**Hand-over after the visit: rack power for server rooms**

The customer fits out small server rooms and needs a one-unit rack power distribution unit with metered input. One feed has to serve mixed servers and switches, and staff must see how much load is left. Volume: 4,000 a year.

**Rack.** 19 inch, 1U: no taller than 43.6 mm, panel 482.6 mm wide, fixings 465.1 x 31.75 mm apart, 450 mm clear between the posts. It hangs on the front posts alone, with up to 30 N of cords hanging at its rear. Depth behind the posts, with the cord entry, is at most 260 mm. One person fits it: at most 4.5 kg with cord.

**Power.** 200-240 V single phase, 24 A, through a 3 m cord with an L6-30P plug. Eight C13 and four C19 outlets, two of the C13 in front for service laptops. Two branches, each good for 16 A continuously and protected at 20 A. Staff must see which outlet belongs to which branch.

**Cords.** Plugs get knocked out during work. The customer's ordinary cords must lock in by hand, with no more than 35 N of thumb force, and then hold a 100 N pull.

**Readings.** Load of each branch, on the front and over Ethernet, also while both branches are off. A serial port, USB and a link between units are wanted too. The network electronics must be exchangeable from the front without tools while the loads run.

**Safety and surroundings.** A 12 mm test finger must reach nothing live, even with the network electronics out. Indoor use, 0-45 °C, no upkeep.

**Design reasoning**

**Fitting twelve outlets into one unit of height**

The rear wall decides the layout, so I start there. Six C13 and four C19 outlets and the cord entry must share it. A C13 well is 21.6 x 29.6 mm. Stood upright at 24 mm pitch, the six C13 and four C19 with their coloured frames take 357 mm, and a 30 mm gland makes 387. Between the heads of the corner screws I have 425 mm. Laid flat, each C13 needs 8 mm more, 435 mm in all, and that does not fit. So they stand upright.

The price is height. An upright C13 body is 38 mm tall in a 42.9 mm case, so its window runs down through the floor's bend and, in the rear wall, leaves a strip only about 1 mm high above it. I therefore let the C13 bodies hold on at their ends, and keep the pull away from that strip.

The front takes, from the left, the network module (146 mm), two breakers at 62 mm pitch and the two service outlets.

**The case**

Front, floor and rear are one folded sheet, with two side plates, a cover and two ears screwed on. The alternative is a tray with folded-up sides and a separate rear wall. It loses because the webs between the C13 windows would then end at a screwed joint, just where plug pulls arrive.

Chassis and cover are 1 mm steel, the cover DC01. At 1.5 mm they would gain about 0.21 m² x 0.5 mm x 7,850 kg/m³ = 0.8 kg and take the unit from about 4.2 to 5.0 kg, over the limit.

At 1 mm the web between the rear pair and the block of four, 9.6 mm wide, is the weak place. With 100 N on an end outlet, the near lug takes 88 N. On a freely supported 40 mm span that gives 88 x 40 / 4 = 880 N·mm, and a flat web (section modulus 1.6 mm³) would see 550 MPa. A rib pressed 1.5 mm inward raises the modulus to about 2.8 mm³ and the stiffness about fivefold. That still means about 310 MPa freely supported. If the ends hold the web rigidly, its middle sees half that, but its flat ends see 440 / 1.6 = 275 MPa. DC01 yields at 280 MPa at most, so the chassis is HC340LA, good for at least 340, though it springs back more in folding. A pull test must settle it.

The ears carry everything. The unit's 40 N acts 0.1 m behind the posts and 30 N of cords at 0.2 m: 10 N·m, or 5 N·m an ear. Over fixings 31.75 mm apart that is 157 N each, 8.5 mm out from the ear's leg. In 2 mm steel, half the ear's height sees about 94 MPa; 1 mm would see four times that and bend. Body and ears together are 448 mm wide, inside the 450.

**Holding ordinary cords**

Plain bought snap-in outlets would save moulds, but they hold a plug only by contact friction. Locking cords are ruled out by the brief, and wire bails need a fitting for each plug shape. At 48,000 outlets a year I can mould my own.

Each outlet gets a lever beside its well. Swinging it up to 29 degrees drives an 11 degree wedge behind a springy jaw. The jaw moves up to 1.5 mm and presses a rubber pad on the plug's shroud, which is pinched against a second pad in the outlet's boss. The wedge slides on two faces, so it locks itself if friction on each exceeds tan 5.5° = 0.10. It stops wherever the shroud stops it, so shroud sizes may vary.

With 30 N of thumb 27.4 mm from the pivot and the wedge at about 15.5 mm, 53 N drives the wedge. At a friction of 0.25 that clamps with 53 / (0.19 + 0.5) = about 77 N. Rubber at about 1.0 on the jaw and bare plastic at about 0.25 on the boss would hold some 96 N, so the boss has a pad too: 77 x 2.0 = 154 N. It stands only 0.2 mm proud, to leave the shroud its room, and its recess leaves 1.1 mm of nylon over the contacts. I expect 77 N to press it in by about 0.1 mm, so the shroud stays off the plastic.

Blocks and caps are flame-retardant nylon, the levers polycarbonate, the pads chloroprene. The block enters from outside up to its flange, and two lugs snap behind the wall. A yellow or blue frame caught under the flange shows the branch, and matching tags mark the breakers.

**Current path**

The cord enters through an M25 gland that grips the jacket, so a pull does not reach the terminals. Earth goes first to a stud on the floor, under its own nut, then to the cover and outlets. A three-way terminal strip divides both lines to the breakers. These have two poles, since neither line of this feed is a neutral, and are hydraulic-magnetic, because a thermal trip would shift with the rack's warmth.

Each branch feeds four C13 and two C19. I could wire every C13 contact singly, but one brass stamping can carry the contacts of two or four outlets: 24 contacts become 9 bars. A bar of 12 x 0.8 mm carries 20 A at 2.1 A/mm². Push-on receptacles fit its 6.3 x 0.8 tabs, which see 4.0 A/mm².

**Exchanging electronics under load**

If the current transformers sat in the exchangeable module, load current would have to pass its connector. So they stay on a meter board in the case, and the module holds controller, ports, display and keys. It slides into a steel cradle, where its board's edge enters a socket. A moulded latch catches behind the lintel with about 1 mm of overlap; pressing its tab frees the module, and the tab is also the handle.

The 5 V supply is tapped ahead of the breakers through two 1 A fuses, so the display lives with both branches off. It sits beside the meter board. Behind it, its 35 mm would push the unit to 266 mm. As laid out, the board ends 38 mm before the rear outlets' tabs: 15 mm for receptacles and 23 mm for wires to turn.

**Making it**

Chassis, cover and cradle are turret-punched and, where bent, folded on a brake; 4,000 a year does not need dies. Side plates and ears, 8,000 of each, come from progressive dies, and each is one part for both sides. Contacts and bars, 84,000 a year, are stamped and tinned. The display's window, the tags, the hot-surface marks and the insulating film are die-cut from polycarbonate sheet; the other plastics are moulded, with half a degree of draft on deep walls and more where steel shuts on steel. Chassis, cover, side plates and ears are powder-coated, with threads and earth seats masked. Breakers, supply, transformers, jacks, terminal strip, gland and cord are bought.

**Assembly**

1. Clinch standoffs, nuts and earth stud into the chassis and lay the insulating film.
2. Glue pads to the caps' jaws and into the blocks' bosses, and stand the contacts in the caps. Put levers in the blocks, weld on the caps, slip on the frames and snap the outlets in.
3. Fit breakers, guards, tags and hot-surface marks, then cradle, meter board, supply, fuses, clips and terminal strip.
4. Screw on the side plates, fit gland and cord, and wire.
5. Connect the cover's earth lead, then screw on cover and ears.
6. Push the module home, calibrate, and test earth and insulation.

**Check against the brief**

- Rack fit: met. 42.9 mm high where 43.6 is allowed, 482.6 wide, fixings 465.1 x 31.75, 448 between the posts.
- Depth: met, 231 of 260 mm behind the posts with the gland.
- Mass: 3.0 kg plus about 1.2 kg of cord and plug makes 4.2 of the 4.5 kg. That is close for an estimate, so the first unit must be weighed.
- Hanging load: met by calculation, about 94 MPa in the ears, where DC01 may yield from 140.
- Feed, outlets, branches and colours: met as laid out. Carrying 16 A continuously is to be tested for heating.
- Thumb force: 30 N assumed, to be tested.
- Holding 100 N: not shown yet, to be tested. With one pad against bare plastic, 30 N of thumb would hold only about 65 N on the smallest shrouds, and the full 35 N about 76 N. With the second pad those hold 65 x 2.0 / 1.25 = 104 N, or 121 N at the full 35 N, though plugs go in harder. The rubber's friction is a guess, and below 0.96 the smallest shrouds slip at 30 N of thumb, so they must be pull-tested, also after long clamping in the heat, which slackens rubber and plastic. If they slip, the lever needs a longer arm. The narrow rear web would be too weak in DC01; whether it stands a 100 N pull in HC340LA is to be tested. This keeps ordinary cords and one lever for all.
- Readings with branches off, ports, and live exchange without tools: provided for, to be tested on the first units. The load left has no display yet: the firmware must take each branch's reading from 16 A and their sum from 24 A, and show for each branch the smaller rest.
- Test finger: met. With the module out, the largest opening in the cradle is 5 mm high.
- 0-45 °C: to be tested at both ends. I estimate 15 W of loss. At 8 W/m²K the whole case would run 8 K above the air, but about 34 K if neighbours cover top and bottom. In 45 °C air that makes 79 °C, which can burn a hand. A hot-surface mark therefore stands on front and rear, but it cools nothing, so this stays open. Display, supply and cord must be rated for that heat, and the test must run at full load with top and bottom covered. Where the rack has a unit to spare, leaving it empty above cuts the rise to 15 / (8 x 0.146) = 13 K. The customer must still be asked whether that unit can always be spared; if not, the loss must come down. There are no vents or fan, so there is nothing to clean.

Other weak spots: the lever has no detent when open, and the edges of chassis and cover must be broken by hand with a brush, or they stay square. Square edges cut, so both parts pass an edge check before coating. The C19 levers lock downward, so an open one can drop and bar the plug; it needs a bump to rest on, which isn't in the model yet.

design.py (build123d, millimetres) builds the pieces and their assembly, and ends with product, the parts list, where each made piece names the folder of its shop programs. Its other words: bodies: what moves as one, the first standing still; joins: how the copies of a body hold; joints: a tree, each at 0 in the pose drawn; after: joints that move first; holds_by: the pair that keeps a setting, or hand, or load; stops: copies that meet at the end of a range; followers: pushed along until they touch; cables: drawn only; order: each copy with the way it comes from, and how far; show: about six seconds of the product at work; stands: false if it is held, hung or bolted down; mounted: what a wall, door or bench holds; comes_out: pulls right out; bends: pressed aside as the other moves; limbs: a latch, tab or flap that bends as part of its piece; yearly: how many are made in a year; spec: the ratings, loads, sizes and flows of such a product; tools: tool points with their payload. Part 1 of 2:

FILE: design.py
"""1U metered-input rack power distribution unit: 200-240 V, 24 A, eight C13 and four C19 outlets."""
from math import cos, radians, sin, tan
from types import SimpleNamespace

from build123d import *


# Case
WIDTH, DEPTH, HEIGHT, BODY = 482.6, 203.2, 42.9, 444
HALF, MID = BODY / 2, HEIGHT / 2
SHEET, SIDE_T, EAR_T, BEND_R, CASE_R = 1, 1.5, 2, 1, 0.5  # gauges
EDGE_BREAK = 0.2  # on the cut edges of chassis and cover that a hand meets, brushed before the coat
JOGGLE, FRONT_LIP, REAR_LIP, COVER_FROM = (8.5, 14), 28, 13, 14.3  # lips under the cover
NOTCH, LINTEL_Z = 2, 39.6  # tall windows run through the floor's bend
MULLION_RIB = 28  # length of the ribs in the narrow webs that the C13 blocks' lugs pull on
CORNER_X, CORNER_Z = 215.5, (6.5, HEIGHT - 6.5)
LIP_SCREWS = [(-45, 22), (90, 22), (-90, DEPTH - 6.5), (51, DEPTH - 6.5)]  # the last lies between two wells
SIDE_SCREW = (CORNER_X, DEPTH / 2)
SIDE_TABS, SIDE_LIP, SIDE_LIP_FROM, RELIEF = (17.4, 11), 12, 30, 1.5
SIDE_Z, SIDE_PLAY, SIDE_COLLAR = (1.6, 40.4), 0.25, 1.3  # room for the coat and the bends' scatter
RACK_HOLES, RACK_SLOT = (465.1, 31.75), (11, 6.8)  # 19 inch rack, 1U
EAR_LEG, EAR_R = 30, 3
EAR_SCREWS = [(y, MID + z) for y in (11, 22) for z in (-10, 10)]
SINK_D, SINK_HOLE, COLLAR = 5.6, 4.2, 1.1  # M3 undercut flat heads in tapped collars
EARTH_SCREW, EARTH_COLLAR = (-211.3, 26), 1.2
GLAND_X, GLAND_HOLE, CORD_D, JACKET = 187.5, 25.2, 16, (-14, 34)  # the jacket's ends count from the rear wall
SEAL_D, SEAL_Z, SEAL_SQUEEZE = 22, (16, 27), 0.7
DRAFT, SHUT_OFF = 0.5, 3  # walls, and the edges along which a mould's halves shut on each other

# Outlets, with z out of the wall's outer face
FACE, PLATE, WELL_DEPTH, WALL, CAP_T, CAP_PAD = 2, 3, 18, 1.3, 2, 1.5  # depths and walls
WELL_FLOOR, FLOOR_T, BACK, CHAMBER = FACE - WELL_DEPTH, 2, -22.5, 5.9
C13_PITCH, C13_Z, C19_PITCH, C19_Z = 24, 23.1, 51, 19.4
FRONT_PAIR_X, REAR_PAIR_X, REAR_FOUR_X, C19_X = 153.5, 133.6, 51.2, -33
LEDGE, PLAY = 0.8, 0.15  # a frame's ledge lies between the block's flange and the wall
GATE_X, GATE_W, GATE_Z, GATE_ROOM = 12, 6, (0.2, 1.2), 0.6  # on a pad under the flange, with room in the frame for its stub
LUG_W, LUG_SLIT, LUG_Z, BARB = 12, 1.2, (WELL_FLOOR + 0.5, -0.3), 1.4
SHOULDER_Z = (-SHEET - 0.1, -SHEET - 0.55)  # a lug's barb at its root and at its tip
# A plug grip's places count from the middle of the well's edge, with y into the well
LEVER_Y, SLOT_Y, THUMB_X, THUMB_Z = (-4.7, -2.7), (-4.8, -2.5), (-10.8, -4.8), (4.6, 8.5)
TAB_W, TAB_Y = 3, -5.8
HUB_X, HUB_Z, HUB_D, PIN_L, SWING = -1.8, BACK + 1.6, 3, 1.6, 29
SLOT_X = (THUMB_X[0], HUB_X + (THUMB_X[1] - HUB_X + (FACE - HUB_Z) * sin(radians(SWING))) / cos(radians(SWING)))  # its ends stop the lever
HOUSING, POCKET_Y = ((-12.1, 8.9), (-7.1, 5)), (SLOT_Y[0], -0.9)
JAW_W, JAW_T, JAW_TIP, JAW_SWING = 5.4, 1.05, -2.7, 6
PAD_W, PAD_Y, PAD_Z = 5, (0.85, 0.15), (-8.7, JAW_TIP)
REST_Y, REST_Z = (-0.3, 0.5), -9.2  # the second pad, with y from the boss's face, and the foot of its recess
WEDGE, WEDGE_TOP, WEDGE_R = 11, -1.05, (13.3, 17.8)  # flat enough to lock itself
LEAF_T, LEAF_R, LEAF_W, LEAF_Y, WEB_L = 0.8, 1.6, 5, 2.4, 4
LEAF = [(BACK + CAP_PAD, LEAF_Y), (-16, LEAF_Y), (-5.5, 1.03), (-3.9, 1.75)]  # a gap of 1.4 for the plug's 2 mm blade
BAR_Z, BAR_END, SPADE_PITCH = (BACK - 12, BACK), 6.7, 12
SPADE_W, SPADE_END, SPADE_LEAD, SPADE_HOLE, SPADE_HOLE_Z = 6.3, BAR_Z[0] - 8.5, 1, 1.7, BAR_Z[0] - 4  # IEC 61210 tab 6.3 x 0.8

# Breakers
BREAKER_X, BREAKER_Z, BREAKER = (-4, 58), 21, (50.8, 38.1, 42)
BREAKER_HOLES, POLE, HANDLE_X, HANDLE_HOLE, PIVOT_Z, THROW = 42.2, 19.05, -7, 14.4, -4, 20
GUARD, DISH, TAG, TAG_X = (60, 20, 3), (33, 17, 1.6), (24, 15.2, 0.5), 16.3
HOT_MARK, HOT_MARK_T = [(-7, -4), (7, -4), (0, 8)], 0.5
CHEEK, CHEEK_T = [(-20, 1), (-13, 6.5), (1, 6.5), (16, 1)], 1.8  # higher than the handle

# Network module; places on its face count from the display's middle
DISPLAY_X, MODULE_X, SEAM, BEZEL_T = -97.5, (-203, -57.2), 0.25, 2.2
PROUD, REBATE_Y = 1.2, 17.5  # the bezel laps over the lintel
WINDOW, VIEW, KEY, KEY_PITCH, KEY_TRAVEL, KEY_SKIRT = (30, 0.5), 27.5, 12, (57, 23.5), 0.25, 3.1
SERIAL_X, SERIAL, NETWORK_X, NETWORK, JACK_DEPTH, SHIELD_T = -91.2, (16.7, 25.3), -67.4, (17, 21), 27, 0.25
SHIELD_TABS = [*[(x, y) for x in (-NETWORK[0] / 2, NETWORK[0] / 2) for y in (9, 15)], (-4, NETWORK[1]), (4, NETWORK[1])]
LAMP_X, RESET_X, LAMP_UP = -57.2, -53, 3.7
PCB_T, DISPLAY_PCB, DISPLAY_PCB_Y, BOSS_PITCH = 1.6, (70, 35.5), 7.4, (39, 29)
CARD_Z, CARD_Y, CARD_STEP, CARD_CHAMFER = 12.4, (2.6, 17.6, 59.2), -37, 2
CARD_TOP = CARD_Z + PCB_T
TONGUE_X, TONGUE, HEADER_PINS, PIN_PITCH = -27, (16, 12.5), 12, 2.54
BRACKET_X, BRACKET_Y, BRACKET_T = (-79.4, -41), 14.5, 1.5
FINGER_AT = (-85, 55.5)
LATCH_X, LATCH_W, LATCH_Y, LATCH_T, LATCH_GAP = -51, 12, 17.9, 2, 2.7
LATCH_TAB, LATCH_CATCH, LATCH_TURN, LATCH_BARB, LATCH_SWING = 8, -2.35, -24, 1.4, 4.8
LATCH_CREST = LATCH_CATCH - 0.6  # the barb's shoulder leans back, so that it swings up behind the coated lintel
CRADLE_Y, CRADLE_Z, FOOT_Y, FOOT, FOOT_SCREW = (1.6, 59.5), (3, 40.3), (34, 54), 13, 8
GUIDE_Y, GUIDE_L, GUIDE_GAP, GUIDE_H, CARD_SLOT = 33, 36, 2.8, 2.5, (22, 5)
FUNNEL_Y, FUNNEL_UP, FUNNEL, RIB, RIB_R, RIB_H = 8.5, 4, 20, (7, 1.5), 0.7, 1.5
CRADLE_X = (MODULE_X[0] - SEAM - SHEET / 2, MODULE_X[1] + SEAM + SHEET / 2)
FEET = [(CRADLE_X[0] - FOOT_SCREW, sum(FOOT_Y) / 2), (CRADLE_X[1] + FOOT_SCREW, sum(FOOT_Y) / 2)]

# On the floor
STANDOFF_H, STANDOFF_D, NUT_H = 8, 4.2, 4.7
CLINCH_HOLE, CLINCH_H = 5.4, 2  # self-clinching nuts M4 for 1 mm sheet, on which the terminal strip stands
STRIP_Z = SHEET + CLINCH_H
METER_AT, METER, METER_HOLES = (-75, 92), ((-70, 40), (-30, 30)), [(x, y) for x in (-65, 0, 35) for y in (-25, 25)]
SOCKET_X, SOCKET_Y, COILS, COIL_UP = DISPLAY_X + TONGUE_X - METER_AT[0], -25, [(16, 0), (29, 14)], 12
MAINS_IN, MAINS_OUT, LOW_IN = (-14, 23), (-50, 23), (-64, -11)  # terminals of the meter board
SUPPLY_AT, SUPPLY_HOLES = (-180, 92), [(x, y) for x in (-24, 24) for y in (-14, 14)]
STRIP_AT, STRIP_PITCH, STRIP_W, STRIP_H, STRIP_BORE_Z, STUD_AT = (125, 108), 13, 23, 9.3, 4.9, (186, 125)
FUSES_AT, FUSES, FUSE_PITCH, FUSE_HOLES, FUSE_BORE_Z = (75, 112), (34, 22, 12), 11, [(0, -15), (0, 15)], 5
CLIPS, CLIP_BORE, CLIP_AXIS = [(0, 120, 0), (45, 100, 180), (172, 90, 90)], 11, (11.5, 7.1)  # x, y and turn of each
COVER_STUD = (190, 85)
INSULATOR, INSULATOR_T = ((-212, -32), (61, 126)), 0.5
BOARD_STANDOFFS = [(a + x, b + y) for (a, b), holes in ((METER_AT, METER_HOLES), (SUPPLY_AT, SUPPLY_HOLES)) for x, y in holes]
STANDOFFS = BOARD_STANDOFFS + [(FUSES_AT[0] + x, FUSES_AT[1] + y) for x, y in FUSE_HOLES] + [(x, y) for x, y, _ in CLIPS]
STRIP_HOLES = [(STRIP_AT[0] + s * STRIP_PITCH / 2, STRIP_AT[1]) for s in (-1, 1)]

UP, CUT = (Align.CENTER, Align.CENTER, Align.MIN), Mode.SUBTRACT


def about(middle, size):
    return middle - size / 2, middle + size / 2


def grown(limits, by):
    return limits[0] - by, limits[1] + by


def slab(x, y, z, mode=Mode.ADD):
    """A box between pairs of limits."""
    with Locations((sum(x) / 2, sum(y) / 2, sum(z) / 2)):
        Box(abs(x[1] - x[0]), abs(y[1] - y[0]), abs(z[1] - z[0]), mode=mode)


def rod(d, z, places=((0, 0),), mode=Mode.ADD):
    """Cylinders along z."""
    with Locations(*[(x, y, min(z)) for x, y in places]):
        Cylinder(d / 2, abs(z[1] - z[0]), align=UP, mode=mode)


def patch(x, y, radius=0.4):
    with BuildSketch() as sketch, Locations((sum(x) / 2, sum(y) / 2)):
        RectangleRounded(abs(x[1] - x[0]), abs(y[1] - y[0]), radius)
    return sketch.sketch


def drafted(sketch, start, end, mode=Mode.ADD, taper=DRAFT):
    """Extrudes a sketch from one height to another, narrowing as it goes."""
    face = Pos(0, 0, start) * sketch.face()
    extrude(face if face.normal_at().Z * (end - start) > 0 else -face, abs(end - start), taper=taper, mode=mode)


def folded(points, thickness, radius=BEND_R):
    """The section of a bent sheet, from its middle line."""
    with BuildSketch() as section:
        with BuildLine():
            FilletPolyline(*points, radius=radius + thickness / 2)
        trace(line_width=thickness)
    return section.sketch


def sink(places, d=SINK_D, hole=SINK_HOLE, depth=EAR_T):
    with Locations(*places):
        CounterSinkHole(hole / 2, d / 2, depth, 90)


def front(x, z, out=0):
    return Plane((x, -out, z), (1, 0, 0), (0, -1, 0)).location


def rear(x, z, out=0):
    return Plane((x, DEPTH + out, z), (-1, 0, 0), (0, 1, 0)).location


# ---- Outlet faces
def c13_outline(w, h, bevel, corner):
    with BuildSketch() as outline:
        Rectangle(w, h)
        chamfer(outline.vertices().group_by(Axis.X)[-1], bevel)
        fillet(outline.vertices().filter_by(lambda v: v.X > 0), corner / 3)
        fillet(outline.vertices().group_by(Axis.X)[0], corner)
    return outline.sketch


# x, y: the body in the wall's window; play: along x; grip, lugs: the middle of a well's edge, with y into the well; anvil: from the grip's edge to the boss
def c13(count):
    """IEC 60320 C13: boss 23 x 15.8 at its root, pins 14 apart, earth 4 off."""
    seats, length = [C13_PITCH * (i - (count - 1) / 2) for i in range(count)], count * C13_PITCH
    lines = [patch((-6.3, 6.3), about(y, CHAMBER)) & c13_outline(13, 20.6, 4.1, 1.2) for y in (-7, 7)]
    return SimpleNamespace(
        seats=seats, chambers=[*lines, patch((-6.3, 7.1), about(0, CHAMBER))], cores=[], slot=(5.6, 2.5),
        well=c13_outline(21.6, 29.6, 6.3, 5), boss=c13_outline(15.6, 22.8, 4.6, 2.4), grip=Pos(0, -14.8), anvil=3.4,
        lugs=[Pos(s * (seats[-1] + 10.8), 0) * Rot(0, 0, s * 90) for s in (-1, 1)], pins=[Pos(-2, 7), Pos(-2, -7), Pos(2, 0)],
        spades=about(0, SPADE_PITCH), x=about(0, length + 0.2), y=(-21.9, 16.1), play=0.1 * count,
        flange=(about(0, length + 3.6), (-21.9, 17.4)), frame=(about(0, length + 6.6), (-23.1, 19.1)))


PAIR, FOUR = c13(2), c13(4)
C19 = SimpleNamespace(  # IEC 60320 C19: boss 28 x 20 at its root, pins 13 and 8 apart
    seats=[0], chambers=[patch(x, about(y, CHAMBER)) for x, y in (((-11.7, -2.7), 4), ((2.7, 11.7), 4), ((-3.8, 5.2), -4))],
    cores=[patch(x, about(y, CHAMBER), 0.8) for x, y in (((-1.4, 1.4), 4), ((-11.7, -5.2), -4), ((6.6, 11.7), -4))], slot=(7.4, 2.5),
    well=patch(about(0, 34), about(0, 26), 5.5), boss=patch(about(0, 27.8), about(0, 19.8), 3.5), grip=Pos(-17, 0) * Rot(0, 0, -90), anvil=3.1,
    lugs=[Rot(0, 0, turn) * Pos(0, -13) for turn in (0, 180)], pins=[Pos(-6.5, 4) * Rot(0, 0, 180), Pos(6.5, 4), Pos(0, -4)],
    spades=[0], x=(-24.1, 18.3), y=about(0, 28.6), play=0.2, flange=((-26.7, 20.1), about(0, 32.6)), frame=((-28.3, 21.7), about(0, 35.8)))
BLOCKS = [(PAIR, front(FRONT_PAIR_X, C13_Z)), (PAIR, rear(REAR_PAIR_X, C13_Z)), (FOUR, rear(REAR_FOUR_X, C13_Z)),
          *[(C19, rear(C19_X - i * C19_PITCH, C19_Z)) for i in range(4)]]


def window_x(kind, at):
    return sorted((at * Pos(end, 0)).position.X for end in grown(kind.x, kind.play))


MULLIONS = [(window_x(*BLOCKS[i])[0] + window_x(*BLOCKS[i + 1])[1]) / 2 for i in (1, 2)]  # on both sides of the four C13


def wall_windows():
    """Each window: its limits in x and z, and whether it is in the front wall. At 0 and HEIGHT it runs through the bend."""
    windows = [(grown(MODULE_X, SEAM), (0, LINTEL_Z), True)]
    for kind, at in BLOCKS:
        x = window_x(kind, at)
        (sill, top), in_front = [at.position.Z + y for y in grown(kind.y, PLAY)], at.position.Y < 1
        windows.append((x, (sill if kind is C19 else 0, top), in_front))
        if kind is not C19 and not in_front:  # a relief slot along the bend keeps the lintel flat; the frame and the cover hide it
            windows.append((x, (HEIGHT - 2 * SHEET - CASE_R, HEIGHT), False))
    return windows


# ---- Sheet metal
LIP_Z, SKIN = HEIGHT - 1.5 * SHEET, SHEET / 2
CHASSIS_LINE = [(FRONT_LIP, LIP_Z), (JOGGLE[1], LIP_Z), (JOGGLE[0], HEIGHT - SKIN), (SKIN, HEIGHT - SKIN), (SKIN, SKIN),
                (DEPTH - SKIN, SKIN), (DEPTH - SKIN, LIP_Z), (DEPTH - REAR_LIP, LIP_Z)]
CORNERS = [(s * CORNER_X, z) for s in (-1, 1) for z in CORNER_Z]
FRONT_HOLES = [(5.5, *EARTH_SCREW), *[(HANDLE_HOLE, x + HANDLE_X, BREAKER_Z - POLE / 2) for x in BREAKER_X],
               *[(3.4, x + a, z) for x in BREAKER_X for a in about(0, BREAKER_HOLES) for z in about(BREAKER_Z, POLE)]]
FLOOR_HOLES = [(5, *STUD_AT), *[(STANDOFF_D, *p) for p in STANDOFFS], *[(CLINCH_HOLE, *p) for p in STRIP_HOLES]]
COVER_SCREWS = LIP_SCREWS + [(s * SIDE_SCREW[0], SIDE_SCREW[1]) for s in (-1, 1)]
CORNER_SEATS = [wall(x, z) for wall in (front, rear) for x, z in CORNERS]
FOOT_SEATS = [Pos(*p) * Rot(180, 0, 0) for p in FEET]


def emboss(length, places):
    """Ribs that rise along z from a sheet's middle plane."""
    with BuildPart() as rib:
        with BuildSketch():
            RectangleRounded(length + 2 * RIB_H, RIB[1] + 2 * RIB_H, RIB_R + RIB_H)
        extrude(amount=RIB_H, taper=45)
    with Locations(*places):
        add(Pos(0, 0, SKIN) * rib.part)
        add(Pos(0, 0, -SKIN) * rib.part, mode=CUT)


def make_chassis():
    with BuildPart() as chassis:
        with BuildSketch(Plane.YZ):
            add(folded(CHASSIS_LINE, SHEET, CASE_R))
        extrude(amount=HALF, both=True)
        chamfer([edge for end in chassis.faces().filter_by(Axis.X) for edge in end.edges()], EDGE_BREAK)
        for x, z, in_front in wall_windows():
            slab(x, about(0 if in_front else DEPTH, 2 * NOTCH), z, CUT)
        for d, x, z in FRONT_HOLES:
            with Locations(front(x, z)):
                Hole(d / 2, SHEET)
        emboss(MULLION_RIB, [front(x, MID, SKIN - DEPTH) * Rot(0, 0, 90) for x in MULLIONS])
        with Locations(rear(GLAND_X, MID)):
            Hole(GLAND_HOLE / 2, SHEET)
        for d, x, y in FLOOR_HOLES:
            rod(d, (0, SHEET), [(x, y)], CUT)
        sink(CORNER_SEATS + FOOT_SEATS)
        rod(3 + SHEET, (LIP_Z - SKIN - COLLAR, LIP_Z), LIP_SCREWS)
        rod(3, (MID, HEIGHT), LIP_SCREWS, CUT)
    return chassis.part


def make_cover():
    with BuildPart() as cover:
        slab((-HALF, HALF), (COVER_FROM, DEPTH), (0, SHEET))
        chamfer(cover.edges(), EDGE_BREAK)
        sink([(x, y, SHEET) for x, y in COVER_SCREWS])
    return cover.part


SIDE_END, SIDE_TOP = DEPTH / 2 - SHEET - SIDE_PLAY - SIDE_T / 2, HEIGHT - SHEET - SIDE_T / 2
SIDE_LINE = [(SIDE_TABS[0], -SIDE_END), (SIDE_T / 2, -SIDE_END), (SIDE_T / 2, SIDE_END), (SIDE_TABS[1], SIDE_END)]
SIDE_LIP_LINE = [(SIDE_T / 2, MID), (SIDE_T / 2, SIDE_TOP), (SIDE_LIP, SIDE_TOP)]
SIDE_LIP_HALF, RELIEF_Z = DEPTH / 2 - SIDE_LIP_FROM, SIDE_TOP - 3.3
SIDE_HOLES = [(s * (DEPTH / 2 - y), z) for s in (-1, 1) for y, z in EAR_SCREWS]  # the ears fit either end


def make_side_plate():
    """Outer face at x = 0; the wide tab takes the front earth screw, or keeps the gland's locknut from turning."""
    with BuildPart() as side:
        with BuildSketch(Plane.XY.offset(SIDE_Z[0])):
            add(folded(SIDE_LINE, SIDE_T))
        extrude(amount=SIDE_Z[1] - SIDE_Z[0])
        slab((0, SIDE_T), about(0, 2 * (SIDE_LIP_HALF + RELIEF)), (RELIEF_Z, HEIGHT), CUT)
        with BuildSketch(Plane.XZ):
            add(folded(SIDE_LIP_LINE, SIDE_T))
        extrude(amount=SIDE_LIP_HALF, both=True)
        with Locations(Pos(HALF + EARTH_SCREW[0], -SIDE_END, EARTH_SCREW[1]) * Rot(-90, 0, 0)):
            rod(5 + SIDE_T, (0, SIDE_T / 2 + EARTH_COLLAR))
            Hole(2.5, 5)
        with Locations(*[Pos(HALF - CORNER_X, s * SIDE_END, z) * Rot(s * 90, 0, 0) for s in (-1, 1) for z in CORNER_Z],
                       *[Pos(SIDE_T / 2, y, z) * Rot(0, 90, 0) for y, z in SIDE_HOLES], Pos(HALF - SIDE_SCREW[0], 0, SIDE_TOP) * Rot(180, 0, 0)):
            rod(3 + SIDE_T, (0, SIDE_T / 2 + SIDE_COLLAR))
            Hole(1.5, SIDE_T / 2 + SIDE_COLLAR)
    return side.part


EAR_LINE = [(WIDTH / 2 - HALF, EAR_T / 2), (EAR_T / 2, EAR_T / 2), (EAR_T / 2, EAR_LEG)]
EAR_SLOTS = [(RACK_HOLES[0] / 2 - HALF, z) for z in about(0, RACK_HOLES[1])]


def make_ear():
    with BuildPart() as ear:
        extrude(folded(EAR_LINE, EAR_T), MID, both=True)
        fillet(ear.edges().filter_by(Axis.Y).group_by(Axis.X)[-1] + ear.edges().filter_by(Axis.X).group_by(Axis.Y)[-1], EAR_R)
        with BuildSketch(Plane.XZ), Locations(*EAR_SLOTS):
            SlotOverall(*RACK_SLOT)
        extrude(amount=-EAR_T, mode=CUT)
        sink([Pos(EAR_T, y, z - MID) * Rot(0, 90, 0) for y, z in EAR_SCREWS])
    return ear.part


CRADLE_LINE = [(CRADLE_X[0], CRADLE_Y[0]), (CRADLE_X[0], CRADLE_Y[1]), (CRADLE_X[1], CRADLE_Y[1]), (CRADLE_X[1], CRADLE_Y[0])]
FOOT_LINE = [(0, CRADLE_Z[0] + 1), (0, SHEET + SKIN), (FOOT, SHEET + SKIN)]
GUIDE_Z = CARD_Z + PCB_T / 2

def make_cradle():
    """The module's bay: card guides behind funnels of two embossed ribs, and a wall against fingers"""
    with BuildPart() as cradle:
        with BuildSketch(Plane.XY.offset(CRADLE_Z[0])):
            add(folded(CRADLE_LINE, SHEET))
        extrude(amount=CRADLE_Z[1] - CRADLE_Z[0])
        for x, out in zip(CRADLE_X, (-1, 1)):
            with BuildSketch(Plane.XZ.offset(-FOOT_Y[1])):
                add(folded([(x + out * a, z) for a, z in FOOT_LINE], SHEET))
            extrude(amount=FOOT_Y[1] - FOOT_Y[0], dir=(0, -1, 0))
            for s in (-1, 1):
                with Locations((x, GUIDE_Y, GUIDE_Z + s * (GUIDE_GAP / 2 + SKIN))):
                    slab(about(0, SHEET), about(0, GUIDE_L), (0, s * (GUIDE_H + SKIN)), CUT)
                    slab((out * SKIN, -out * (SKIN + GUIDE_H)), about(0, GUIDE_L), about(0, SHEET))
                emboss(RIB[0], [Pos(x, FUNNEL_Y, GUIDE_Z + s * FUNNEL_UP) * Rot(-s * FUNNEL, 0, 0) * Plane((0, 0, 0), (0, 1, 0), (-out, 0, 0)).location])
        slab(about(DISPLAY_X + TONGUE_X, CARD_SLOT[0]), about(CRADLE_Y[1], SHEET), about(GUIDE_Z, CARD_SLOT[1]), CUT)
        rod(3 + SHEET, (SHEET, 2 * SHEET + COLLAR), FEET)
        rod(3, (0, MID), FEET, CUT)
    return cradle.part

def make_insulator():
    with BuildPart() as insulator:
        extrude(patch(*INSULATOR, 3), INSULATOR_T)
        rod(STANDOFF_D + 0.6, (0, INSULATOR_T), BOARD_STANDOFFS, CUT)
    return insulator.part


# ---- Outlets
def well_space(kind):
    with BuildPart() as space:
        drafted(kind.well, FACE, WELL_FLOOR)
    return space.part


def contact_space(kind):
    with BuildPart() as space:
        for hollow in kind.chambers + kind.cores:
            drafted(hollow, BACK, FACE - 1.8)
    return space.part


def jaw_window():
    with BuildPart() as window:  # widens toward the back
        drafted(patch(about(0, JAW_W + 1.2), (LEVER_Y[1], 0.4), 0.1), JAW_TIP + 0.3, BACK, taper=-SHUT_OFF)
    return window.part


def grip_space(kind):
    """The lever's slot, pocket and bearing, the jaw's window into the well, and the recess for the boss's pad"""
    root, tab = FACE - PLATE, (THUMB_X[0], THUMB_X[0] + TAB_W + 0.2)
    with BuildPart() as space:
        slab(SLOT_X, SLOT_Y, (root, FACE))
        slab(tab, (TAB_Y - 0.1, SLOT_Y[0]), (root, FACE))
        drafted(patch(SLOT_X, POCKET_Y, 0.1), root, BACK, taper=-DRAFT)
        drafted(patch(tab, (TAB_Y - 0.1, LEVER_Y[1]), 0.1), root, BACK, taper=-DRAFT)
        add(jaw_window())
        drafted(patch(about(0, PAD_W + 2 * PLAY), (kind.anvil - 1, kind.anvil + REST_Y[1]), 0.1), REST_Z, FACE, taper=-DRAFT)
        with BuildSketch(Plane.XZ.offset(-LEVER_Y[1])), Locations((HUB_X, HUB_Z - HUB_D / 2)):
            SlotCenterToCenter(HUB_D, HUB_D + 0.3, rotation=90)
        extrude(amount=LEVER_Y[1] - HOUSING[1][0])
    return space.part


def make_block(kind):
    """Goes into the wall from outside, up to its flange; two lugs, slit from the wells' walls, snap behind the wall."""
    root, under, seats = FACE - PLATE, WELL_FLOOR - FLOOR_T, [Pos(x, 0) for x in kind.seats]
    tube, recess, collar = offset(kind.well, WALL), offset(kind.well, -0.2), offset(kind.boss, 0.15)
    with BuildPart() as socket:
        drafted(tube, root, BACK)
        drafted(kind.grip * patch(*HOUSING), root, BACK)
    with BuildPart() as hollow:
        add(well_space(kind))
        drafted(recess, BACK, under)
    with BuildPart() as boss:  # enters a plug's shroud and houses the contacts
        drafted(kind.boss, FACE, under, taper=-DRAFT)
        fillet(boss.edges().group_by(Axis.Z)[-1], 0.5)
        drafted(collar, under, BACK)
    with BuildPart() as barb:  # its sloping shoulder swings in behind the coated wall and takes up its tolerance
        with BuildSketch(Plane.YZ):
            Polygon((-1, SHOULDER_Z[0]), (-WALL - BARB, SHOULDER_Z[1]), (-WALL - BARB, -2), (-1, -9), align=None)
        extrude(amount=LUG_W / 2, both=True)
    with BuildPart() as block:
        extrude(Pos(0, 0, LEDGE) * patch(*kind.flange, 1), FACE - LEDGE)
        extrude(Pos(0, 0, root) * patch(kind.x, kind.y, 1), PLATE)
        slab(about(GATE_X, GATE_W), (kind.y[1], kind.flange[1][1]), (GATE_Z[0], LEDGE))
        for x in kind.seats[1:]:  # webs between the wells
            drafted(patch(about(x - C13_PITCH / 2, 5), about(0, 23)), root, BACK)
        with Locations(*seats):
            add(socket.part)
            add(hollow.part, mode=CUT)
            add(boss.part)
            add(contact_space(kind), mode=CUT)
        with Locations(*[seat * pin for seat in seats for pin in kind.pins]):
            slab(about(0, kind.slot[0]), about(0, kind.slot[1]), (0, FACE), CUT)
        with Locations(*[seat * kind.grip for seat in seats]):
            add(grip_space(kind), mode=CUT)
        with Locations(*kind.lugs):
            for x in about(0, LUG_W + LUG_SLIT):
                slab(about(x, LUG_SLIT), (-2 * WALL, WALL), (LUG_Z[0], LEDGE), CUT)
            slab(about(0, LUG_W), (-2 * WALL, WALL), (LUG_Z[1], LEDGE), CUT)
            add(barb.part)
    return block.part


def bar_span(kind):
    return grown((kind.seats[0], kind.seats[-1]), BAR_END)


JAW_AT = Pos(0, LEVER_Y[1], BACK) * Rot(0, 0, -WEDGE)  # the root of the jaw's back, which lies flat on the lever's wedge


def make_cap(kind):
    """Holds the bars in its slots, shuts the contacts and the levers' pins in, and carries the grips' jaws"""
    with BuildPart() as jaw:
        drafted(patch(about(0, JAW_W), (0, JAW_T), 0.2), 0, JAW_TIP - BACK)
    with BuildPart() as cap:
        extrude(Pos(0, 0, BACK - CAP_T) * patch(grown(kind.x, -0.2), grown(kind.y, -0.2), 1), CAP_T)
        for x in kind.seats:
            for chamber in kind.chambers:
                extrude(Pos(x, 0, BACK) * offset(chamber, -0.1), CAP_PAD)
            with Locations(Pos(x, 0) * kind.grip * JAW_AT):
                add(jaw.part)
        with Locations(*kind.pins):
            slab(grown(bar_span(kind), PLAY), about(-LEAF_Y, LEAF_T + 2 * PLAY), (BACK - CAP_T, 0), CUT)
    return cap.part


def frame_opening(kind, x, y):
    return patch(grown(x, kind.play), grown(y, PLAY), 1)


def gate_pocket(kind):
    with BuildPart() as pocket:  # under the frame's face
        drafted(patch(about(GATE_X, GATE_W + 2), (kind.y[1] - 1, kind.flange[1][1] + GATE_ROOM)), GATE_Z[1] + 0.2, 0, taper=-SHUT_OFF)
    return pocket.part


def make_frame(kind):
    """Slips over the block from behind, and is caught between its flange and the wall."""
    with BuildPart() as frame:
        extrude(patch(*kind.frame, 2.5), FACE)
        fillet(frame.edges().group_by(Axis.Z)[-1], 0.4)
        extrude(frame_opening(kind, kind.x, kind.y), FACE, mode=CUT)
        extrude(Pos(0, 0, LEDGE) * frame_opening(kind, *kind.flange), FACE, mode=CUT)
        add(gate_pocket(kind), mode=CUT)
    return frame.part


WEB_X = LEAF_W / 2 + LEAF_R + LEAF_T / 2
WEB_LINE = [(0, -LEAF_Y), (WEB_X, -LEAF_Y), (WEB_X, LEAF_Y), (0, LEAF_Y)]


def make_bar(kind):
    """One stamping: for each outlet two leaves on a folded web, then a bar with tabs for push-on receptacles"""
    with BuildPart() as contact:
        for leaf in ([(y, z) for z, y in LEAF], [(-LEAF_Y, BACK)] + [(-y, z) for z, y in LEAF[1:]]):
            with BuildSketch(Plane.YZ):
                add(folded(leaf, LEAF_T, LEAF_R))
            extrude(amount=LEAF_W / 2, both=True)
        with BuildSketch(Plane.XY.offset(LEAF[0][0])):
            add(folded(WEB_LINE, LEAF_T, LEAF_R))
        extrude(amount=WEB_L, dir=(0, 0, 1))
    with BuildPart() as bar:
        with BuildSketch(Plane.XZ.offset(LEAF_Y)) as strip:
            with Locations(*[(x, SPADE_END) for x in kind.spades]):
                Rectangle(SPADE_W, BAR_Z[0] - SPADE_END, align=UP[1:])
            chamfer(strip.vertices().group_by(Axis.Y)[0], SPADE_LEAD)
            with Locations(*[(x, SPADE_HOLE_Z) for x in kind.spades]):
                Circle(SPADE_HOLE / 2, mode=CUT)
        extrude(amount=LEAF_T / 2, both=True)
        slab(bar_span(kind), about(-LEAF_Y, LEAF_T), BAR_Z)
        with Locations(*[(x, 0) for x in kind.seats]):
            add(contact.part)
    return bar.part


def make_pair_block(): return make_block(PAIR)
def make_four_block(): return make_block(FOUR)
def make_c19_block(): return make_block(C19)
def make_pair_cap(): return make_cap(PAIR)
def make_four_cap(): return make_cap(FOUR)
def make_c19_cap(): return make_cap(C19)
def make_pair_frame(): return make_frame(PAIR)
def make_four_frame(): return make_frame(FOUR)
def make_c19_frame(): return make_frame(C19)
def make_pair_bar(): return make_bar(PAIR)
def make_four_bar(): return make_bar(FOUR)
def make_contact(): return make_bar(C19)


def make_grip_lever():
    """Drives its wedge behind the jaw until the pad is tight on the plug, and stays there."""
    (left, right), outer, slope = THUMB_X, Plane.XZ.offset(-LEVER_Y[0]), tan(radians(WEDGE))
    middle = LEVER_Y[1] + WEDGE_R[0] * tan(radians(DRAFT))
    with BuildPart() as wedge:
        with BuildSketch(Plane.XY.offset(HUB_Z)):
            Polygon((left, LEVER_Y[1]), (HUB_X, LEVER_Y[1]), (HUB_X, middle - HUB_X * slope), ((middle - WEDGE_TOP) / slope, WEDGE_TOP),
                    (left, WEDGE_TOP), align=None)
        extrude(amount=-HUB_Z)
        with BuildSketch(Plane.XZ), Locations((HUB_X, HUB_Z)):
            Circle(WEDGE_R[1])
            Circle(WEDGE_R[0], mode=CUT)
        extrude(amount=-LEVER_Y[0], mode=Mode.INTERSECT)
    with BuildPart() as lever:
        with BuildSketch(outer):
            Polygon((HUB_X + HUB_D / 4, HUB_Z), (HUB_X, -2.5), (right, -1.5), (right, THUMB_Z[1]), (left, THUMB_Z[1]), (left, -12),
                    (HUB_X - HUB_D / 4, HUB_Z), align=None)
        extrude(amount=LEVER_Y[0] - LEVER_Y[1])
        with BuildSketch(outer.offset(PIN_L)), Locations((HUB_X, HUB_Z)):
            Circle(HUB_D / 2)
        extrude(amount=LEVER_Y[0] - LEVER_Y[1] - PIN_L)
        slab((left, left + TAB_W), (TAB_Y, LEVER_Y[0]), THUMB_Z)
        add(wedge.part)
    return lever.part


def make_grip_pad():
    """Presses on the plug's shroud; its slope leads the shroud in"""
    jaw_front = Plane(JAW_AT * Pos(0, JAW_T) * Rot(DRAFT - 90, 0, 0))
    with BuildPart() as pad:
        with BuildSketch(Plane.YZ):
            Polygon(*[(LEVER_Y[1], z) for z in PAD_Z[::-1]], *zip(PAD_Y, PAD_Z), align=None)
        extrude(amount=PAD_W / 2, both=True)
        split(bisect_by=jaw_front, keep=Keep.TOP)
    return pad.part


def make_boss_pad():
    """Lies in the boss opposite the jaw; its slope leads the shroud in"""
    (face, back), lean = REST_Y, -REST_Z * tan(radians(DRAFT))
    with BuildPart() as pad:
        with BuildSketch(Plane.YZ):
            Polygon((face, JAW_TIP), (face, REST_Z), (back, REST_Z), (back + lean, 0), (0.2, 0), align=None)
        extrude(amount=PAD_W / 2, both=True)
    return pad.part


# ---- Breaker guards
def tag_outline(play=0):
    length, width = TAG[0] + play, TAG[1] + play
    with BuildSketch() as outline:
        Rectangle(length, width)
        fillet(outline.vertices().group_by(Axis.X)[-1], 0.6)
        fillet(outline.vertices().group_by(Axis.X)[0], width / 2 - 0.1)
    return outline.sketch


def make_guard():
    length, width, top = GUARD
    with BuildPart() as cheek:  # leads a knock over the handle
        with BuildSketch(Plane.XZ):
            Polygon(*CHEEK[::-1], align=None)
        extrude(amount=CHEEK_T, both=True)
        drafted(patch(about(0, length), about(0, CHEEK_T)), CHEEK[0][1], CHEEK[1][1], Mode.INTERSECT)
    with BuildPart() as guard:
        extrude(patch(about(0, length), about(0, width), 0.8), top)
        fillet(guard.edges().group_by(Axis.Z)[-1], 0.6)
        drafted(patch(about(0, DISH[0]), about(0, DISH[1]), DISH[1] / 2 - 0.1), top, top - DISH[2], CUT, 30)
        with Locations(*[(0, y) for y in about(0, width - CHEEK_T)]):
            add(cheek.part)
        extrude(Pos(TAG_X, 0) * tag_outline(0.4), top - TAG[2])
        extrude(Pos(TAG_X, 0, top - TAG[2]) * tag_outline(0.4), TAG[2], mode=CUT)
        rod(HANDLE_HOLE, (0, top), [(HANDLE_X, 0)], CUT)
        sink([(-BREAKER_HOLES / 2, 0, top), (BREAKER_HOLES / 2, 0, top - TAG[2])], 6.72, 3.4, top)
    return guard.part


def make_tag():
    with BuildPart() as tag:  # covers the guard's right screw
        extrude(tag_outline(), TAG[2])
    return tag.part


def make_hot_mark():
    with BuildPart() as mark:  # printed with the hot-surface sign
        with BuildSketch() as outline:
            Polygon(*HOT_MARK, align=None)
            fillet(outline.vertices(), 1)
        extrude(amount=HOT_MARK_T)
    return mark.part


# ---- Network module
BEZEL_X, JACK_Y = [x - DISPLAY_X for x in MODULE_X], CARD_TOP - MID
KEYS = [(x, y) for x in about(0, KEY_PITCH[0]) for y in about(0, KEY_PITCH[1])]
PCB_BOSSES = [(x, y) for x in about(0, BOSS_PITCH[0]) for y in about(0, BOSS_PITCH[1])]
BRACKET_BOSSES = [(x, -BOSS_PITCH[1] / 2) for x in BRACKET_X]
LATCH_FOOT = LATCH_Y - LATCH_T - LATCH_GAP
LATCH_NOTCH = about(LATCH_X, LATCH_W + 1.6), (LATCH_FOOT, MID)
LATCH_SLIT = [(LATCH_Y - LATCH_T + 0.1, LATCH_TAB), (LATCH_Y - LATCH_T - 0.25, LATCH_TURN), (LATCH_FOOT + 0.25, LATCH_TURN), (LATCH_FOOT, -BEZEL_T)]


def latch_width():
    """Narrows both ways from the bezel's back: the tab by its draft, the hairpin by a shut-off's lean"""
    levels = [(LATCH_TURN - LATCH_T, SHUT_OFF), (-BEZEL_T, 0), (LATCH_TAB, DRAFT)]
    with BuildPart() as width:
        with BuildSketch(Plane.XZ):
            Polygon(*[(s * (LATCH_W / 2 - abs(z + BEZEL_T) * tan(radians(lean))), z) for s in (1, -1) for z, lean in levels[::s]], align=None)
        extrude(amount=-MID)
    return width.part


def latch():
    """A hairpin whose barb catches behind the lintel. Its tab, pressed down, frees the module and draws it out"""
    foot, back, barb = LATCH_FOOT - LATCH_T, LATCH_TURN - LATCH_T, LATCH_Y + LATCH_BARB
    with BuildPart() as hairpin:
        with BuildSketch(Plane.YZ) as side:
            Polygon(*LATCH_SLIT, (foot, -BEZEL_T), (foot + 0.25, back), (LATCH_Y - 0.2, back), (LATCH_Y, LATCH_CATCH - 6),
                    (barb, LATCH_CREST - 1), (barb, LATCH_CREST), (LATCH_Y, LATCH_CATCH), (LATCH_Y - 0.1, LATCH_TAB), align=None)
            fillet(side.vertices().group_by(Axis.Y)[0], LATCH_T)
            fillet(side.vertices().group_by(Axis.Y)[-1], 0.6)
            fillet(side.vertices().filter_by(lambda v: abs(v.Y - LATCH_TURN) < 1e-6), 1)
        extrude(amount=LATCH_W, both=True)
        add(latch_width(), mode=Mode.INTERSECT)
    return Pos(LATCH_X, 0) * hairpin.part


def shield_tabs(play=0):
    with BuildPart() as tabs:  # on the network jack's sides and top
        for x, y in SHIELD_TABS:
            w, h = (3, 1.2) if y == NETWORK[1] else (1.2, 3)
            slab(about(x, w + play), about(y, h + play), (-4, 0))
    return tabs.part


def make_bezel():
    through = (-BEZEL_T, 0)
    with BuildPart() as boss, Locations((0, 0, -DISPLAY_PCB_Y)):
        Cone(2.25, 2.35, DISPLAY_PCB_Y - BEZEL_T, align=UP)
    with BuildPart() as bezel:
        slab(BEZEL_X, about(0, HEIGHT), through)
        fillet(bezel.edges().group_by(Axis.Z)[-1], 0.8)
        slab(BEZEL_X, (REBATE_Y, MID), (-BEZEL_T, -PROUD), CUT)
        slab(grown(BEZEL_X, -1), about(SHEET + 0.8 - MID, 1.1), (-BEZEL_T - 2.8, -BEZEL_T))  # lies over the floor
        slab(grown(BEZEL_X, -1), (-MID, SHEET + 0.8 - MID), (0.2 - PROUD - NOTCH, -BEZEL_T))  # stops on the floor's edge
        slab(*LATCH_NOTCH, through, CUT)
        add(latch())
        with Locations(*PCB_BOSSES, *BRACKET_BOSSES):
            add(boss.part)
        with Locations(*[(x, y, -DISPLAY_PCB_Y) for x, y in PCB_BOSSES + BRACKET_BOSSES]):
            Cone(0.9, 0.8, DISPLAY_PCB_Y - 1.2, align=UP, mode=CUT)
        slab(about(0, VIEW), about(0, VIEW), through, CUT)
        extrude(patch(about(0, WINDOW[0] + 0.2), about(0, WINDOW[0] + 0.2), 1.6), -WINDOW[1], mode=CUT)
        for x, y in KEYS:
            extrude(patch(about(x, KEY + 0.5), about(y, KEY + 0.5), 2.2), -BEZEL_T, mode=CUT)
        for x, (w, h) in ((SERIAL_X, SERIAL), (NETWORK_X, NETWORK)):
            slab(about(x, w + 0.5), about(JACK_Y + h / 2, h + 0.5), through, CUT)
        add(Pos(NETWORK_X, JACK_Y) * shield_tabs(0.5), mode=CUT)
        rod(2.1, through, [(LAMP_X, JACK_Y + LAMP_UP)], CUT)
        rod(3, through, [(RESET_X, JACK_Y + LAMP_UP)], CUT)
    return bezel.part


def make_window():
    with BuildPart() as window:
        extrude(patch(about(0, WINDOW[0]), about(0, WINDOW[0]), 1.5), WINDOW[1])
    return window.part


def make_key():
    with BuildPart() as key:  # z = 0 on the switch's button
        drafted(patch(about(0, KEY), about(0, KEY), 2), -KEY_SKIRT, 1.2)
        fillet(key.edges().group_by(Axis.Z)[-1], 0.5)
        slab(about(0, KEY + 1.8), about(0, 3), (-KEY_SKIRT, -2.3))  # ears behind the bezel
        drafted(patch(about(0, KEY - 2.4), about(0, KEY - 2.4), 0.8), -KEY_SKIRT, 0, CUT)
        rod(5.6, (-2.6, 0))
        rod(3.42, (-2.6, 0), mode=CUT)
        slab(about(0, 6), about(0, 1), (-2.6, 0), CUT)  # the slit hub springs on the button
    return key.part


def make_display_board():
    with BuildPart() as board:
        slab(about(0, DISPLAY_PCB[0]), about(0, DISPLAY_PCB[1]), (0, PCB_T))
        rod(2.4, (0, PCB_T), PCB_BOSSES, CUT)
    return board.part


def card_outline():
    (left, right), (nose, step, back), c = BEZEL_X, CARD_Y, CARD_CHAMFER
    (a, b), tip = about(TONGUE_X, TONGUE[0]), back + TONGUE[1]
    return [(left, nose), (CARD_STEP, nose), (CARD_STEP, step - 1), (CARD_STEP + 1, step), (right, step), (right, back - c), (right - c, back),
            (b + 0.7, back), (b, back + 0.7), (b, tip - 1), (b - 1, tip), (a + 1, tip), (a, tip - 1), (a, back + 0.7), (a - 0.7, back), (left + c, back), (left, back - c)]


def make_controller_board():
    with BuildPart() as board:
        with BuildSketch():
            Polygon(*card_outline(), align=None)
        extrude(amount=PCB_T)
        rod(3.2, (0, PCB_T), [(x, BRACKET_Y) for x in BRACKET_X], CUT)
    return board.part


def make_meter_board():
    with BuildPart() as board:
        slab(*METER, (0, PCB_T))
        rod(3.2, (0, PCB_T), METER_HOLES, CUT)
    return board.part

# ---- Bought parts
def rj45_space():
    """RJ45 jack: 11.9 x 6.8, latch slots 6.3 and 4.06, catch 2.4 behind the face; link lamps beside the latch."""
    with BuildPart() as space:
        for width, height, start in ((11.9, 6.8, 0), (6.3, 8.4, 0), (4.06, 9.8, 0), (6.3, 9.8, -2.4)):
            slab(about(0, width), (0, height), (-11.2, start))
        for x in (-5.5, 5.5):
            slab(about(x, 2.8), (7.6, 9.4), (-0.4, 0))
    return space.part


def make_jacks(size, shield=False):
    """A stack's moulded housing, or the shield folded round it."""
    with BuildPart() as jacks:
        if shield:
            slab(about(0, size[0]), (0, size[1]), (-JACK_DEPTH, 0))
        if shield and size is NETWORK:
            add(shield_tabs())
        slab(about(0, size[0] - 2 * SHIELD_T), (0, size[1] - SHIELD_T), (SHIELD_T - JACK_DEPTH, -SHIELD_T), CUT if shield else Mode.ADD)
        with Locations(*([Pos(0, size[1] / 2 + 2), Pos(0, size[1] / 2 - 2) * Rot(0, 0, 180)] if size is SERIAL else [Pos(0, 9.8)])):
            add(rj45_space(), mode=CUT)
        if size is NETWORK:  # USB type A
            slab(about(0, 12.5), (1.7, 6.8), (-9, 0), CUT)
            if not shield:
                slab(about(0, 11.1), (4.5, 6.3), (-9, -0.5))
    return jacks.part


def make_lamp():
    with BuildPart() as lamp:
        slab(about(0, 2.6), (-LAMP_UP, 1.5), (-8, -CARD_Y[0]))
        rod(1.6, (-CARD_Y[0], 0))
    return lamp.part


def make_reset_switch():
    with BuildPart() as switch:
        slab(about(0, 4.6), (-LAMP_UP, 2.3), (-8, -3.6))
        rod(2.4, (-3.6, -1.4))
    return switch.part


def make_display():
    with BuildPart() as display:
        slab(about(0, 33), about(0, 33), (0, DISPLAY_PCB_Y - BEZEL_T - 0.4))
    return display.part


def make_key_switch():
    with BuildPart() as body:
        slab(about(0, 6), about(0, 6), (0, 3.5))
        for x in about(0, 4.5):
            slab(about(x, 0.7), about(0, 9), (0, 0.3))
        rod(3.7, (2.2, 3.5), mode=CUT)
    return body.part


def make_key_button():
    with BuildPart() as button:
        rod(3.5, (2.7, 7))
    return button.part


def make_pin_header():
    with BuildPart() as header:  # origin between the mating faces, pins toward -y
        slab(about(0, HEADER_PINS * PIN_PITCH), (0, PIN_PITCH), about(0, PIN_PITCH))
        with GridLocations(PIN_PITCH, 1, HEADER_PINS, 1):
            slab(about(0, 0.64), (-6, 4.3), about(0, 0.64))
            slab(about(0, 0.64), (3.66, 4.3), (-PIN_PITCH / 2, 0))
    return header.part


def make_pin_socket():
    with BuildPart() as socket:
        slab(about(0, HEADER_PINS * PIN_PITCH), (DISPLAY_PCB_Y + PCB_T - CARD_Y[1], -0.1), about(0, 2.4))
        with GridLocations(PIN_PITCH, 1, HEADER_PINS, 1):
            slab(about(0, 0.6), (-7, 0), about(0, 0.6), CUT)
    return socket.part


def make_bracket():
    screw_z = MID - BOSS_PITCH[1] / 2 - CARD_Z
    with BuildPart() as bracket:
        slab(about(0, 6.4), (DISPLAY_PCB_Y, BRACKET_Y + 3.5), (-BRACKET_T, 0))
        slab(about(0, 6.4), (DISPLAY_PCB_Y, DISPLAY_PCB_Y + BRACKET_T), (screw_z - 3, 0))
        rod(3, (-BRACKET_T, 0), [(0, BRACKET_Y)], CUT)
        with Locations(front(0, screw_z, -DISPLAY_PCB_Y)):
            Hole(1.2, BRACKET_T)
    return bracket.part


def make_earth_finger():
    with BuildPart() as finger:  # presses on the cradle's back wall
        with BuildSketch(Plane.YZ):
            add(folded([(-2, 0.1), (2, 0.1), (5.3, 6.5), (3.5, 8)], 0.2, 0.6))
        extrude(amount=1.5, both=True)
    return finger.part

def make_card_socket():
    with BuildPart() as socket:  # origin on the card's middle plane
        slab(about(0, 24), about(0, 11), (STANDOFF_H + PCB_T - GUIDE_Z, 4))
        slab(about(0, TONGUE[0] + 0.4), (-5.5, 4), about(0, PCB_T + 0.2), CUT)
        with BuildSketch(Plane.XZ.offset(5.5)):
            Rectangle(TONGUE[0] + 3.4, PCB_T + 3.2)
        extrude(amount=-1.5, taper=45, mode=CUT)
    return socket.part


def make_current_transformer():
    with BuildPart() as coil:
        with BuildSketch(Plane.XZ):
            Rectangle(19, COIL_UP, align=UP[1:])
            with Locations((0, COIL_UP)):
                Circle(9.5)
                Circle(3.5, mode=CUT)
        extrude(amount=4.5, both=True)
    return coil.part


def make_supply():
    with BuildPart() as supply:
        slab(about(0, 55), about(0, 35), (0, PCB_T))
        rod(3.2, (0, PCB_T), SUPPLY_HOLES, CUT)
        slab((-2, 13), (-8, 11), (PCB_T, 20))  # transformer
        slab((-18, -11), (-11, -3), (PCB_T, 14))  # choke
        rod(9, (PCB_T, 19), [(-9, 7)])
        rod(6, (PCB_T, 15), [(17, -6), (17, 6)])
        for x in (-24, 24):  # mains and 5 V plugs
            slab(about(x, 6), about(0, 12), (PCB_T, 10))
    return supply.part


def make_terminal_strip():
    with BuildPart() as strip:
        slab(about(0, 3 * STRIP_PITCH - 1), about(0, STRIP_W), (0, STRIP_H))
        with GridLocations(STRIP_PITCH, 12, 3, 2):
            rod(8.4, (0, 20))
            rod(6.6, (16, 20), mode=CUT)
        rod(4.1, (0, STRIP_H), [(x, 0) for x in about(0, STRIP_PITCH)], CUT)
        with GridLocations(STRIP_PITCH, 1, 3, 1), Locations(front(0, STRIP_BORE_Z)):
            Hole(3.65, STRIP_W)
    return strip.part


def make_strip_tubes():
    with BuildPart() as tubes:
        with GridLocations(STRIP_PITCH, 1, 3, 1), Locations(front(0, STRIP_BORE_Z)):
            Cylinder(3.65, STRIP_W - 4)
            Hole(2.5, STRIP_W)
    return tubes.part


FUSE_BORES = [Pos(s * FUSES[0] / 2, y, FUSE_BORE_Z) * Rot(0, s * 90, 0) for s in (-1, 1) for y in about(0, FUSE_PITCH)]


def make_fuse_block():
    length, width, height = FUSES
    with BuildPart() as block:
        slab(about(0, length), about(0, width), (0, height))
        extrude(patch(about(0, 9), grown([y for _, y in FUSE_HOLES], 4), 3), PCB_T)
        rod(3.4, (0, PCB_T), FUSE_HOLES, CUT)
        for y in about(0, FUSE_PITCH):  # pull-out carriers with the cartridges inside
            slab(about(0, 22), about(y, 8), (height, height + 8))
        with Locations(*FUSE_BORES):
            rod(4.4, (-8, 0), mode=CUT)
    return block.part


def make_fuse_terminals():
    with BuildPart() as terminals, Locations(*FUSE_BORES):
        rod(4.4, (-8, -2))
        rod(2.8, (-8, -2), mode=CUT)
    return terminals.part


def make_wire_clip():
    with BuildPart() as clip:
        slab(about(0, 10), (-4.5, CLIP_AXIS[0]), (0, PCB_T))
        with BuildSketch(Plane.YZ), Locations(CLIP_AXIS):
            Circle(CLIP_AXIS[1])
            Circle(CLIP_BORE / 2, mode=CUT)
        extrude(amount=5, both=True)
        rod(3.4, (0, PCB_T), mode=CUT)
    return clip.part


def make_weld_stud():
    with BuildPart() as stud:
        rod(6.5, (0, 1))
        rod(5, (1, 15))
    return stud.part


def handle_outline(lean):
    with BuildSketch() as outline:
        Circle(4)
        with Locations(Rot(0, 0, -lean) * Pos(0, 5)):
            RectangleRounded(3.6, 11, 1.5)
    return outline.sketch


PIVOT = Plane((HANDLE_X, -POLE / 2, PIVOT_Z), (1, 0, 0), (0, -1, 0))
LUGS = [(x, y) for x in (-18, 18) for y in about(0, POLE)]  # load left, line right


def make_breaker():
    with BuildPart() as breaker:
        for y in about(0, POLE):
            slab(about(0, BREAKER[0]), about(y, POLE), (-SHEET - BREAKER[2], -SHEET))
        chamfer(breaker.edges().filter_by(Axis.X), 0.6)
        rod(HANDLE_HOLE - 0.4, (-SHEET, 1), [(HANDLE_X, -POLE / 2)])
        rod(3, (-8, 0), [(x, y) for x in about(0, BREAKER_HOLES) for y in about(0, POLE)], CUT)
        with BuildSketch(PIVOT):
            Circle(4.1)
            for lean in (-THROW, 0, THROW):
                add(handle_outline(lean))
        extrude(amount=3.6, both=True, mode=CUT)
    return breaker.part


def make_breaker_lugs():
    with BuildPart() as lugs, Locations(*[(x, y, -SHEET - BREAKER[2]) for x, y in LUGS]):
        slab(about(0, 0.8), about(0, 6.3), (-10, 0))
    return lugs.part


def make_handle():
    with BuildPart() as handle:  # stands at on
        with BuildSketch(PIVOT):
            add(handle_outline(THROW))
        extrude(amount=3.5, both=True)
    return handle.part


def hexagon(flats, z):
    with BuildSketch(Plane.XY.offset(z[0])) as section:
        RegularPolygon(flats / 2, 6, major_radius=False)
    extrude(section.sketch, z[1] - z[0])


def make_gland():
    with BuildPart() as gland:
        rod(25, (-9, 0))
        rod(28.8, (0, 30))
        fillet(gland.edges().group_by(Axis.Z)[-1], 5.5)
        hexagon(30, (1, 7.2))
        hexagon(30, (8.2, 19))
        rod(CORD_D + 0.4, (-9, 30), mode=CUT)
        rod(SEAL_D, SEAL_Z, mode=CUT)
    return gland.part


def make_nut(d, flats, height):
    with BuildPart() as nut:
        hexagon(flats, (0, height))
        rod(d, (0, height), mode=CUT)
    return nut.part


def make_clinch_nut():
    with BuildPart() as nut:
        rod(7.9, (0, CLINCH_H))
        rod(CLINCH_HOLE, (-0.9, 0))
        rod(4, (-0.9, CLINCH_H), mode=CUT)
    return nut.part


def make_tube(bore, outside, height):
    with BuildPart() as tube:
        rod(outside, (0, height))
        if bore:
            rod(bore, (0, height), mode=CUT)
    return tube.part


def make_ring_terminal():
    with BuildPart() as ring:
        rod(9.5, (0, 1))
        slab((0, 8), about(0, 4.8), (0, 1))
        rod(5.3, (0, 1), mode=CUT)
        with BuildSketch(Plane.YZ.offset(7.5)), Locations((0, 2.8)):
            Circle(2.8)
            Circle(1.8, mode=CUT)
        extrude(amount=6.2)
    return ring.part


def make_plug():
    with BuildPart() as plug:
        rod(38, (0, 55))
        fillet(plug.edges().group_by(Axis.Z)[-1], 7)
        rod(22, (55, 75))
    return plug.part


def make_plug_blades():
    with BuildPart() as blades:  # NEMA L6-30P: three like blades, without the earth's hook
        with BuildSketch():
            with PolarLocations(12, 3):
                Rectangle(6, 9)
            Circle(12.9, mode=Mode.INTERSECT)
            Circle(11.1, mode=CUT)
        extrude(amount=-22)
    return blades.part


def make_screw(d, length, head, height, sunk=False):
    """A pan or countersunk head with a cross recess."""
    top = 0 if sunk else height
    with BuildPart() as screw:
        with Locations((0, 0, top - height)):
            Cone(head / 2 - height, head / 2, height, align=UP) if sunk else Cylinder(head / 2, height, align=UP)
        if not sunk:
            fillet(screw.edges().group_by(Axis.Z)[-1], 0.55 * height)
        rod(d, (-length, top - height))
        with Locations((0, 0, top)), PolarLocations(0, 2, angular_range=180):
            Box(d, d / 4.5, 1.2 * height, mode=CUT)
    return screw.part


# ---- Places
FACE_AT, CARD_AT, METER_PCB = front(DISPLAY_X, MID, PROUD), Pos(DISPLAY_X, -PROUD, CARD_Z), Pos(*METER_AT, STANDOFF_H)
